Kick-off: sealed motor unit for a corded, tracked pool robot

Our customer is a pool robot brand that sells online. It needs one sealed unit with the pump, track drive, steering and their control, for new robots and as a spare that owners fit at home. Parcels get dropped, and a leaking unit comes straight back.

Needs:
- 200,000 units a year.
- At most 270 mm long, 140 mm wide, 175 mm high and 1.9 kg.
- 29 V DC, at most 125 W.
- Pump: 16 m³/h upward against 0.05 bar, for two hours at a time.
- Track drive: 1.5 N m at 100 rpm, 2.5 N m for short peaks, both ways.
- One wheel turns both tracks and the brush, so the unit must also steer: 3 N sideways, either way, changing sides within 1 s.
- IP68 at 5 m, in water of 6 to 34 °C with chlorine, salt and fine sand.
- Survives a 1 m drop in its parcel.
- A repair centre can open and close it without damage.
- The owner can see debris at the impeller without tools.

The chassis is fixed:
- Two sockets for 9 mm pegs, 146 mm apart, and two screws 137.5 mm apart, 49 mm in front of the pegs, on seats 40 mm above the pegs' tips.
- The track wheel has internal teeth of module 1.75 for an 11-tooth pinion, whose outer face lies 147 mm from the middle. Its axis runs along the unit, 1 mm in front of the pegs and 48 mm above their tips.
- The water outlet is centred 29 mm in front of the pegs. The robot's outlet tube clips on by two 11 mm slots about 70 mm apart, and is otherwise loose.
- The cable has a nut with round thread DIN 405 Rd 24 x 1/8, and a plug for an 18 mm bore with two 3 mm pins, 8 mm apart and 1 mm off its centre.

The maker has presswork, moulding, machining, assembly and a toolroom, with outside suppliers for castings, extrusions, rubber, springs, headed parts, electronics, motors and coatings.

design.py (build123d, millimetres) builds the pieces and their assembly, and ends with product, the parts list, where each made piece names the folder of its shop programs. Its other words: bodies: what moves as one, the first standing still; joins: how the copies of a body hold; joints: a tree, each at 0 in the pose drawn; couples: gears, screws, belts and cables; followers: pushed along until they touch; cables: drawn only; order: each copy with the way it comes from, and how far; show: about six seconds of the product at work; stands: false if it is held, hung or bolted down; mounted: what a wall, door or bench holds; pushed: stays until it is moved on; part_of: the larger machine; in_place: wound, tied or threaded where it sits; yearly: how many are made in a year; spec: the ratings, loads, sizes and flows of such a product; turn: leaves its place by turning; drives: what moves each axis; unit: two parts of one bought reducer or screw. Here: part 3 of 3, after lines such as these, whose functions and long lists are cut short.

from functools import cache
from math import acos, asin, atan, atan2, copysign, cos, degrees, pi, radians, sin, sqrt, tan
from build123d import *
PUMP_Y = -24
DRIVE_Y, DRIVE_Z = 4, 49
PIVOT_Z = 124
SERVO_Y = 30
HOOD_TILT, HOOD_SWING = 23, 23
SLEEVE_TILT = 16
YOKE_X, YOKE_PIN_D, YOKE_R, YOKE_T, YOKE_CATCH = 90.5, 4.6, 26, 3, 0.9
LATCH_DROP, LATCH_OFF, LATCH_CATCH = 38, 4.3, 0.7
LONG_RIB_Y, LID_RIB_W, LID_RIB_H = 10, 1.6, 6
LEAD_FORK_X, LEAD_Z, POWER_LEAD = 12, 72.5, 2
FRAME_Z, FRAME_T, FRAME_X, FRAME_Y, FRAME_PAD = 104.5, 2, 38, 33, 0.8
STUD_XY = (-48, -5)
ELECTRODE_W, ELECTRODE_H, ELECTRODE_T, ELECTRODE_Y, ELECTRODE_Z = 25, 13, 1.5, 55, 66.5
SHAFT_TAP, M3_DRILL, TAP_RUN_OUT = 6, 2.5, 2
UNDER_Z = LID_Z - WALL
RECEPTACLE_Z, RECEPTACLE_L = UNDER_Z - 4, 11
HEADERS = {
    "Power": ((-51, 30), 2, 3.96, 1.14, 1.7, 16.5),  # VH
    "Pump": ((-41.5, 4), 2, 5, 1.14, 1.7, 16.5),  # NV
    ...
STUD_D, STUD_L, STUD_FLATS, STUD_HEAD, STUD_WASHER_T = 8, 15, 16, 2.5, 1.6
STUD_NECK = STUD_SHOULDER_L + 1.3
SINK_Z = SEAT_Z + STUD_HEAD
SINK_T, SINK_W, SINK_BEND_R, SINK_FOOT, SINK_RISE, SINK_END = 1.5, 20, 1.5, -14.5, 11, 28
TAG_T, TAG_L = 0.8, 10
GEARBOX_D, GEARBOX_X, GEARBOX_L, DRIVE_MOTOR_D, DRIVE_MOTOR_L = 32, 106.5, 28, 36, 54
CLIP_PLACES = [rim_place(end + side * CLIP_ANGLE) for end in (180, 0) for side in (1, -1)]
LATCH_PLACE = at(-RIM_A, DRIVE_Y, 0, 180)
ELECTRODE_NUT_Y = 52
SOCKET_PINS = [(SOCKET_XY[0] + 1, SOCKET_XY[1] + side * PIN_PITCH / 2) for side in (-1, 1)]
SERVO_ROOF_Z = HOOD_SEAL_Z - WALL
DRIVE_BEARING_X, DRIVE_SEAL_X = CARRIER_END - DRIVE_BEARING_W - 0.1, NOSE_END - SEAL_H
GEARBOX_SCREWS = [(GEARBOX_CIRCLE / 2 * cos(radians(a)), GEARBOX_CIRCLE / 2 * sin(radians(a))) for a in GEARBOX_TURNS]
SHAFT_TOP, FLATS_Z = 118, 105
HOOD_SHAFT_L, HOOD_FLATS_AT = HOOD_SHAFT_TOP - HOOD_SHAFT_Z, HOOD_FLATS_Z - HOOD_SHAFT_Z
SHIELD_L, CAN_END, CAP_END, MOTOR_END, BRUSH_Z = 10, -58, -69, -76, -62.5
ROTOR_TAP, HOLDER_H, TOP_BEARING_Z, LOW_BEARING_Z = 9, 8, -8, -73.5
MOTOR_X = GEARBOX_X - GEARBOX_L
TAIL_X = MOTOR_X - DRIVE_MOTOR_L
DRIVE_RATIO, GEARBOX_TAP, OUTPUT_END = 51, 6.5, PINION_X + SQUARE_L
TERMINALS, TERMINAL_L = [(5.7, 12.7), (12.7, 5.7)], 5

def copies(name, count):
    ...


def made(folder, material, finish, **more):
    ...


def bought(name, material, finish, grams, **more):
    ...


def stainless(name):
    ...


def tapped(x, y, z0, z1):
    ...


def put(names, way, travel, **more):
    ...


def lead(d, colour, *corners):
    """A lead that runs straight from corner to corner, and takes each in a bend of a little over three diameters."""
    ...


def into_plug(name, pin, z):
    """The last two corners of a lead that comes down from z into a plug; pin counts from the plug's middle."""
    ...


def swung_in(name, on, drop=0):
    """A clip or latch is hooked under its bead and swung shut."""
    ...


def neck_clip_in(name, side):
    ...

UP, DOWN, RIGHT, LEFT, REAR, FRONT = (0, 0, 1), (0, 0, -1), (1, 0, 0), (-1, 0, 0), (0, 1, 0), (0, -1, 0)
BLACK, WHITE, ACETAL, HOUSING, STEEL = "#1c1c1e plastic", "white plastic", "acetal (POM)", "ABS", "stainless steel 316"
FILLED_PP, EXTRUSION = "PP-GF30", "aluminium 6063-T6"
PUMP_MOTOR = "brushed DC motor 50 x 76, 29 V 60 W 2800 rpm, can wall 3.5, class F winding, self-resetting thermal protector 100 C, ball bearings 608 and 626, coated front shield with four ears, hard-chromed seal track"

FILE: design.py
GEARMOTOR = "brushed DC motor 29 V 25 W with self-resetting thermal protector 100 C and planetary gearbox 32 mm 51:1, tapered square shaft end"
SERVO = "low-profile standard servo 40 x 20 x 26, 5 V, 1 N m, 25T spline, with potentiometer"
JST_SERIES = {"Power": ("VH", 10, 0.7), "Pump": ("NV", 10, 0.8), "Drive": ("XH", 3, 0.3), "Signal": ("PH", 2, 0.2), "Water": ("ZH", 1, 0.1)}  # with amperes and grams
PUMP_PARTS = ["Pump shield-1", "Pump can-1", "Pump end cap-1", "Pump armature-1", "Pump brush-1", "Pump brush-2", "Pump top bearing-1", "Pump bottom bearing-1"]
GEARMOTOR_PARTS = ["Drive gearbox-1", "Drive motor-1", "Drive armature-1", "Drive output-1"]
PIVOTS = [0, PUMP_Y, PIVOT_Z]
SUPPLY_ENDS = [(x, y, RECEPTACLE_Z - RECEPTACLE_L) for x, y in SOCKET_PINS]
BRUSH_ENDS = [(side * 32.5, PUMP_Y, UNDER_Z + BRUSH_Z + HOLDER_H / 2) for side in (-1, 1)]
DRIVE_ENDS = [(TAIL_X - TERMINAL_L, DRIVE_Y + y, DRIVE_Z + z) for y, z in TERMINALS]
HEADER_COPIES, PLUG_COPIES = ([f"{name} {part}-1" for name in HEADERS] for part in ("header", "plug"))

product = {
    "name": "Pool robot motor unit",
    "yearly": 200000,
    "part_of": "tracked pool cleaning robot",
    "stands": False,
    "mounted": ["Tub-1"],
    "pieces": {
        "Tub": made("tub", HOUSING, BLACK),
        "Lid": made("lid", HOUSING, BLACK),
        "Drive flange": made("drive_flange", FILLED_PP, BLACK, set=True),
        "Bearing carrier": made("bearing_carrier", EXTRUSION, "aluminium"),
        "Impeller": made("impeller", FILLED_PP, BLACK),
        "Clip": made("clip", ACETAL, WHITE),
        "End latch": made("end_latch", ACETAL, WHITE),
        "Yoke latch": made("yoke_latch", ACETAL, WHITE),
        "Pinion": made("pinion", ACETAL, WHITE),
        "Hood gear": made("hood_gear", ACETAL, WHITE),
        "Servo gear": made("servo_gear", "PBT-GF30", WHITE),
        "Gear bridge": made("bridge", ACETAL, WHITE),
        "Frame": made("frame", "PC", "clear"),
        "Sleeve": made("sleeve", "PC", "clear"),
        "Hood": made("hood", "PC", "clear"),
        "Hood shaft": made("hood_shaft", STEEL, "stainless steel", threads=[tapped(0, 0, HOOD_SHAFT_L, HOOD_SHAFT_L - SHAFT_TAP)]),
        "Stud": made("stud", STEEL, "stainless steel", threads=[tapped(0, 0, STUD_HEAD, STUD_HEAD - SHAFT_TAP), {"male": True, "d": STUD_D, "pitch": 1.25, "from": [0, 0, -STUD_L], "to": [0, 0, -STUD_NECK]}]),
        "Socket pin": made("socket_pin", "brass C260", "gold"),
        "Clamp plate": made("clamp_plate", "aluminium 5052-H32", "aluminium"),
        "Rear plate": made("rear_plate", STEEL, "stainless steel"),
        "Heat bridge": made("heat_bridge", "aluminium 5052-H32", "aluminium"),
        "Board": made("board", "FR4", "green plastic"),
        "Pump shield": bought(PUMP_MOTOR, "aluminium A380", "aluminium", 55),
        "Pump can": bought(PUMP_MOTOR, "steel DC01", "zinc steel", 285),
        "Pump end cap": bought(PUMP_MOTOR, "PBT-GF30", "dark grey plastic", 25),
        "Pump armature": bought(PUMP_MOTOR, STEEL, "stainless steel", 310, threads=[tapped(0, 0, SHAFT_TOP - UNDER_Z, SHAFT_TOP - UNDER_Z - ROTOR_TAP)]),
        "Pump brush": bought(PUMP_MOTOR, "carbon", "dark grey plastic", 1),
        "Pump top bearing": bought(PUMP_MOTOR, "bearing steel 100Cr6", "steel", 12),
        "Pump bottom bearing": bought(PUMP_MOTOR, "bearing steel 100Cr6", "steel", 8),
        "Drive gearbox": bought(GEARMOTOR, "steel C45", "blackened steel", 90, threads=[tapped(x, y, GEARBOX_X, GEARBOX_X - GEARBOX_TAP) for x, y in GEARBOX_SCREWS]),
        "Drive motor": bought(GEARMOTOR, "steel DC01", "zinc steel", 130),
        "Drive armature": bought(GEARMOTOR, "copper", "copper", 100),
        "Drive output": bought(GEARMOTOR, STEEL, "stainless steel", 85, threads=[tapped(0, 0, OUTPUT_END, OUTPUT_END - SHAFT_TAP)]),
        "Servo case": bought(SERVO, "ABS", "#26262a plastic", 42),
        "Servo output": bought(SERVO, "brass C360", "brass", 3),
        **{f"{name} bearing {ring}": {"bought": f"BEARING {size}"} for name, size in (("Drive", 608), ("Back", 698)) for ring in ("outer", "inner")},
        "Bearing spacer": bought("ground bearing spacer 8.2 x 11 x 5", STEEL, "stainless steel", 1.7),
        "Pump seal": bought("twin-lip pressure shaft seal 8 x 19 x 7 NBR, short lip for 3 bar at 3000 rpm, stainless spring, grease between the lips", "rubber NBR", "black rubber", 2),
        **{name: bought("twin-lip shaft seal 8 x 16 x 5 NBR, stainless spring", "rubber NBR", "black rubber", 1) for name in ("Drive seal", "Hood seal")},
        "Lid O-ring": bought("O-ring 134 x 3 EPDM", "rubber EPDM", "black rubber", 3.5),
        "Drive O-ring": {"bought": "ORING 38x2.5", "material": "rubber EPDM"},
        "Pump O-ring": {"bought": "ORING 24x2.5", "material": "rubber EPDM"},
        "Stud O-ring": {"bought": "ORING 10x1.5", "material": "rubber EPDM"},
        "Plate O-ring": {"bought": "ORING 3x1", "material": "rubber EPDM"},
        "Potting": bought("polyurethane potting resin, 0.7 ml", "resin", BLACK, 0.9),
        "Gearbox screw": stainless("ISO7045 M3x25 with locking patch"),
        **{name: stainless("ISO7045 M3x6 with locking patch") for name in ("Impeller screw", "Pinion screw", "Gear screw", "Stud screw")},
        "Plate screw": stainless("ISO4762 M3x12"),
        "Sealing washer": bought("bonded seal 3.6 x 7.5 x 1, stainless with NBR lip", STEEL, "#5b86c9 plastic", 0.2),
        **{name: stainless("TAPPING 2.9x9.5") for name in ("Motor screw", "Clamp screw", "Servo screw", "Bridge screw", "Frame screw", "Board screw")},
        "Front pivot screw": stainless("TAPPING 3x12"),
        "Rear pivot screw": stainless("TAPPING 3x14"),
        "Pivot washer": stainless("ISO7089 M3"),
        "Stud washer": bought("small washer ISO 7092 8.4 x 15 x 1.6", STEEL, "stainless steel", 1.5),
        "Stud nut": stainless("ISO7040 M8"),
        "Plate nut": stainless("ISO10511 M3"),
        "Front spacer": bought("plain spacer 3.2 x 5 x 5.5", STEEL, "stainless steel", 0.5),
        "Rear spacer": bought("plain spacer 3.2 x 5 x 7.5", STEEL, "stainless steel", 0.7),
        **{name: bought("crimp ring terminal M3", "copper", "tin", 0.5) for name in ("Stud terminal", "Plate terminal")},
        "Pin receptacle": bought("keyed two-way receptacle for 3 mm pins, 10 A", "PA6", WHITE, 2),
        **{f"{name} {part}": bought(f"JST {series} {part}, {HEADERS[name][1]} ways, {amperes} A", "PA6", WHITE, grams) for name, (series, amperes, grams) in JST_SERIES.items() for part in ("header", "plug")},
        "Thermal pad": bought("self-adhesive acrylic thermal pad 20 x 12 x 1.5", "foam", "light blue rubber", 0.7),
        "Desiccant": bought("self-adhesive desiccant pouch 3 g", "fabric", "#c9a46a fabric", 3),
        "Label": bought("self-adhesive polyester label 22 x 56, blank", "PET", WHITE, 0.2, flexible=True),
    },
    "bodies": {
        "housing": ["Tub-1"],
        "impeller": ["Pump armature-1", "Impeller-1", "Impeller screw-1"],
        "pinion": ["Drive output-1", "Drive bearing inner-1", "Back bearing inner-1", "Bearing spacer-1", "Pinion-1", "Pinion screw-1"],
        "drive armature": ["Drive armature-1"],
        "hood": ["Hood-1", "Hood gear-1"],
        "servo shaft": ["Servo output-1", "Hood shaft-1", "Servo gear-1", "Gear screw-1"],
        "sleeve": ["Sleeve-1"],
    },
    "joins": [
        *[[pin, "Lid-1", "overmould"] for pin in copies("Socket pin", 2)],
        *[[clip, "Lid-1", "snap"] for clip in [*copies("Clip", 4), "End latch-1", "Yoke latch-1"]],
        *[[clip, "Drive flange-1", "snap"] for clip in ("Clip-5", "Clip-6")],
        ["Yoke latch-1", "Tub-1", "snap"],
        ["Potting-1", "Lid-1", "glue"],
        ["Bearing carrier-1", "Drive flange-1", "press"],
        ["Drive flange-1", "Bearing carrier-1", "stake"],
        *[[f"{name} bearing outer-1", "Bearing carrier-1", "press"] for name in ("Drive", "Back")],
        *[[f"{name} bearing inner-1", "Drive output-1", "press"] for name in ("Drive", "Back")],
        ["Drive seal-1", "Drive flange-1", "press"],
        ["Pump seal-1", "Pump shield-1", "press"],
        ["Hood seal-1", "Lid-1", "press"],
        ["Lid O-ring-1", "Lid-1", "press"],
        ["Thermal pad-1", "Heat bridge-1", "glue"],
        ["Label-1", "Tub-1", "glue"],
        ["Desiccant-1", "Tub-1", "glue"],
        *[[header, "Board-1", "solder"] for header in HEADER_COPIES],
        # Plugs and receptacle grip by their spring contacts and latches, and pull off again
        *[["Pin receptacle-1", pin, "press"] for pin in copies("Socket pin", 2)],
        *[[plug, header, "press"] for plug, header in zip(PLUG_COPIES, HEADER_COPIES)],
    ],
    "joints": [
        {"name": "pump", "type": "hinge", "on": "housing", "moves": "impeller", "at": [0, PUMP_Y, UNDER_Z], "axis": UP},
        {"name": "drive", "type": "hinge", "on": "housing", "moves": "pinion", "at": [DRIVE_BEARING_X, DRIVE_Y, DRIVE_Z], "axis": RIGHT},
        {"name": "drive rotor", "type": "hinge", "on": "housing", "moves": "drive armature", "at": [MOTOR_X, DRIVE_Y, DRIVE_Z], "axis": RIGHT},
        {"name": "hood", "type": "hinge", "on": "housing", "moves": "hood", "at": PIVOTS, "axis": REAR, "range": [-HOOD_SWING - HOOD_TILT, HOOD_SWING - HOOD_TILT]},
        {"name": "servo", "type": "hinge", "on": "housing", "moves": "servo shaft", "at": [0, SERVO_Y, SERVO_ROOF_Z], "axis": UP},
        {"name": "sleeve", "type": "hinge", "on": "housing", "moves": "sleeve", "at": PIVOTS, "axis": REAR, "range": [-2 * SLEEVE_TILT, 0]},
    ],
    "couples": [
        {"follows": "drive rotor", "drive": "drive", "ratio": DRIVE_RATIO, "between": ["Drive armature-1", "Drive output-1"], "unit": True},
        # It is the servo that turns the hood, through the mitre pair
        {"follows": "servo", "drive": "hood", "ratio": -1, "between": ["Servo gear-1", "Hood gear-1"]},
    ],
    "followers": [{"joint": "sleeve", "between": ["Sleeve-1", "Servo gear-1"], "pushed": True}],
    "drives": [
        {"joint": "pump", "by": ["Pump can-1", "Pump armature-1"], "rated": 0.2, "peak": 0.4, "speed": 2800 * 6},
        {"joint": "drive", "by": ["Drive motor-1", "Drive armature-1"], "rated": 1.5, "peak": 2.5, "speed": 100 * 6},
        {"joint": "hood", "by": ["Servo case-1", "Servo output-1"], "rated": 0.45, "peak": 0.9, "speed": 60},
    ],

    # Rails: 29 V, 6.3 A fuse, from the poolside supply through the socket's pins; 5 V, 3.5 A from the TPS54360; 3.3 V, 0.25 A from the MCP1700.
    # Pump motor: 29 V, 3.1 A (cut off after 10 s over 3.4 A, and at once at 6 A), switched by Q1; two leads of 1 mm2 to J2.
    # Drive motor: 29 V, 1 A (cut off after 3 s over 1.15 A, and limited to 1.65 A, or 2.5 N m at the pinion), reversed by the DRV8870; two leads of 0.33 mm2 to J3.
    # Hood servo: 5 V, 1 A (2 A at stall), with its own driver and potentiometer; three leads to J4. The controller finds both stops by its current, and works between them.
    # Water sensor: rear plate and stud, one lead each to J5; an ESD diode and a resistor guard its input. Tilt sensor, command receiver and the three current shunts: on the board.
    # The stop button is on the poolside supply, and cuts the 29 V.
    # The lid's leads are long enough to plug in while it lies upside down behind the tub; the drive's let the cartridge come out under the shut lid.
    "cables": [
        lead(POWER_LEAD, "red", SUPPLY_ENDS[1], (*SUPPLY_ENDS[1][:2], 54), (-48, -6.5, 54), (-49, 22, 54), (-73, 22, 55.5), (-78.5, -0.5, 62), (-49, -0.5, 65.5), *into_plug("Power", 0.5, 65.5)),
        lead(POWER_LEAD, "black", SUPPLY_ENDS[0], (*SUPPLY_ENDS[0][:2], 57), (-50, -14.5, 57), (-51, 19.5, 57), (-71.5, 19.5, 58.5), (-75.5, 2, 63.5), (-52, 2, 65.5), *into_plug("Power", -0.5, 65.5)),
        lead(POWER_LEAD, "red", BRUSH_ENDS[0], (*BRUSH_ENDS[0][:2], 67), (-58, -32, 70), (-62, 12, 73), (-58, 33, 73), (-41, 33, 73), *into_plug("Pump", 0.5, 73)),
        lead(POWER_LEAD, "blue", BRUSH_ENDS[1], (*BRUSH_ENDS[1][:2], LEAD_Z), (32.5, LONG_RIB_Y, LEAD_Z), (-26, LONG_RIB_Y, LEAD_Z), (-38, 13, 69.5), (-57.5, 13, 69.5), (-56, -27, 67), (-42.5, -27, 66), *into_plug("Pump", -0.5, 66)),
        lead(1.6, "yellow", DRIVE_ENDS[0], (6, *DRIVE_ENDS[0][1:]), (-12, 9.7, 68), (-34, 9.7, 68), (-34, 10, 57.5), *into_plug("Drive", -0.5, 57.5)),
        lead(1.6, "green", DRIVE_ENDS[1], (-31, *DRIVE_ENDS[1][1:]), (-31, 16.7, 65.5), *into_plug("Drive", 0.5, 65.5)),
        *[lead(1.1, colour, (10, SERVO_Y, 59 + 1.3 * pin), (26, SERVO_Y, 59 + 1.3 * pin), (26, 43, 59 + 1.3 * pin), (-37, 43, 59 + 1.3 * pin), (-37, 13, 55.2 + 1.3 * pin), *into_plug("Signal", pin, 55.2 + 1.3 * pin))
          for pin, colour in ((-1, "brown"), (0, "red"), (1, "orange"))],
        lead(1.1, "white", (-TAG_L, ELECTRODE_NUT_Y - 1.6, ELECTRODE_Z), (-16, ELECTRODE_NUT_Y - 1.6, ELECTRODE_Z), (-42, 43, 62), (-57, 36.6, 53), (-65, 23, 51.5), *into_plug("Water", 0.5, 51.5)),
        lead(1.1, "grey", (STUD_XY[0] - TAG_L, STUD_XY[1], SINK_Z + SINK_T + 1.5), (-79, STUD_XY[1], SINK_Z + SINK_T + 1.5), (-79, -3, 51.5), *into_plug("Water", -0.5, 51.5)),
    ],
    "order": [
        put("Tub-1", UP, 10),
        put("Stud O-ring-1", UP, 60), put("Stud-1", UP, 70), put("Stud washer-1", DOWN, 30), put("Stud nut-1", DOWN, 30), put("Heat bridge-1", UP, 60), put("Stud terminal-1", UP, 60), put("Stud screw-1", UP, 60),
        put("Plate O-ring-1", REAR, 15), put("Rear plate-1", REAR, 15), put("Sealing washer-1", REAR, 15), put("Plate screw-1", REAR, 20),
        {"put": ["Plate terminal-1"], "path": [[0, -8, 0], [0, 0, 30]]}, {"put": ["Plate nut-1"], "path": [[0, -8, 0], [0, 0, 30]]},
        put("Desiccant-1", UP, 60), put("Thermal pad-1", UP, 50),
        {"group": "board", "steps": [put("Board-1", UP, 10), put(HEADER_COPIES, UP, 15)]},
        put("@board", UP, 50), put(copies("Board screw", 4), UP, 55),
        {"group": "cartridge", "steps": [
            {"group": "gearmotor", "steps": [
                put("Bearing carrier-1", RIGHT, 10), put(["Back bearing outer-1", "Back bearing inner-1"], RIGHT, 25), put("Bearing spacer-1", RIGHT, 20),
                put(["Drive bearing outer-1", "Drive bearing inner-1"], RIGHT, 15),
                # A screw in the shaft's end draws it through both inner rings, against the anvil, so that neither balls nor gears take the force
                put(GEARMOTOR_PARTS, LEFT, 45), put(copies("Gearbox screw", 4), RIGHT, 30)]},
            put("Drive flange-1", RIGHT, 10), put("@gearmotor", LEFT, 45), put("Drive seal-1", RIGHT, 25),
            put("Pinion-1", RIGHT, 20), put("Pinion screw-1", RIGHT, 15), put("Drive O-ring-1", LEFT, 100)]},
        put("@cartridge", RIGHT, 100),
        neck_clip_in("Clip-5", -1),
        {"group": "lid", "steps": [
            put(copies("Socket pin", 2), UP, 10), put("Lid-1", UP, 30), {"put": ["Potting-1"], "in_place": "poured"},
            {"group": "pump motor", "steps": [{"put": PUMP_PARTS}, put("Pump seal-1", UP, 40)]},
            put("@pump motor", DOWN, 55), put(copies("Motor screw", 4), DOWN, 80), put("Pump O-ring-1", UP, 35), put("Clamp plate-1", UP, 35), put(copies("Clamp screw", 4), UP, 40),
            put("Hood shaft-1", DOWN, 40), put(["Servo case-1", "Servo output-1"], DOWN, 25), put(copies("Servo screw", 4), DOWN, 40),
            put("Hood seal-1", UP, 20), put("Pin receptacle-1", DOWN, 15), put("Lid O-ring-1", DOWN, 80)]},
        # The plugs go into the open tub while the lid lies behind it
        put(PLUG_COPIES, UP, 45),
        put("@lid", UP, 85),
        *[swung_in(name, place) for name, place in zip(copies("Clip", 4), CLIP_PLACES)],
        swung_in("End latch-1", LATCH_PLACE, LATCH_DROP),
        {"put": ["Yoke latch-1"], "turn": {"at": [YOKE_X, DRIVE_Y, DRIVE_Z], "axis": REAR, "angle": 9}, "path": [[1.5, 0, 0], [1.5, 0, 45]]},
        neck_clip_in("Clip-6", 1),
        put("Gear bridge-1", UP, 25), put(copies("Bridge screw", 2), UP, 20), put("Servo gear-1", UP, 20), put("Gear screw-1", UP, 15),
        put("Impeller-1", UP, 30), put("Impeller screw-1", UP, 20),
        {"group": "jet", "steps": [
            {"group": "nozzle", "steps": [put("Sleeve-1", UP, 10), put("Hood-1", (sin(radians(HOOD_TILT)), 0, cos(radians(HOOD_TILT))), 40)]},
            put("Frame-1", UP, 10), put("@nozzle", UP, 50, turn={"at": PIVOTS, "axis": REAR, "angle": -SLEEVE_TILT}), put("Hood gear-1", REAR, 10),
            put("Front spacer-1", FRONT, 10), put("Pivot washer-1", FRONT, 10), put("Front pivot screw-1", FRONT, 15),
            put("Rear spacer-1", REAR, 15), put("Pivot washer-2", REAR, 15), put("Rear pivot screw-1", REAR, 20)]},
        put("@jet", UP, 40), put(copies("Frame screw", 4), UP, 50),
        put("Label-1", FRONT, 10),
    ],
    "show": [
        {"move": {"pump": 720, "drive": 360}, "seconds": 1.5, "steady": True},
        {"move": {"pump": 1440, "drive": 720, "hood": -2 * HOOD_SWING}, "seconds": 1.5, "steady": True},
        {"move": {"pump": 2160, "drive": 360, "hood": -HOOD_SWING}, "seconds": 1.5, "steady": True},
        {"move": {"pump": 2880, "drive": 0, "hood": 0}, "seconds": 1.5, "steady": True},
    ],
    "spec": {"grams": 1700, "size": [250, None, None], "volts": 29, "watts": 125, "ip": 68,
             # The 0.5 bar is that of 5 m of water, and stands outside the tub
             "loads": [{"joint": "drive", "newton_metres": 1.5}, {"in": "Tub-1", "bar": 0.5}],
             "flows": [{"of": "water", "bar": 0.05, "in": [12, PUMP_Y, FRAME_Z + 2], "out": [0, PUMP_Y, PIVOT_Z + 15], "bore": 10}]},
}
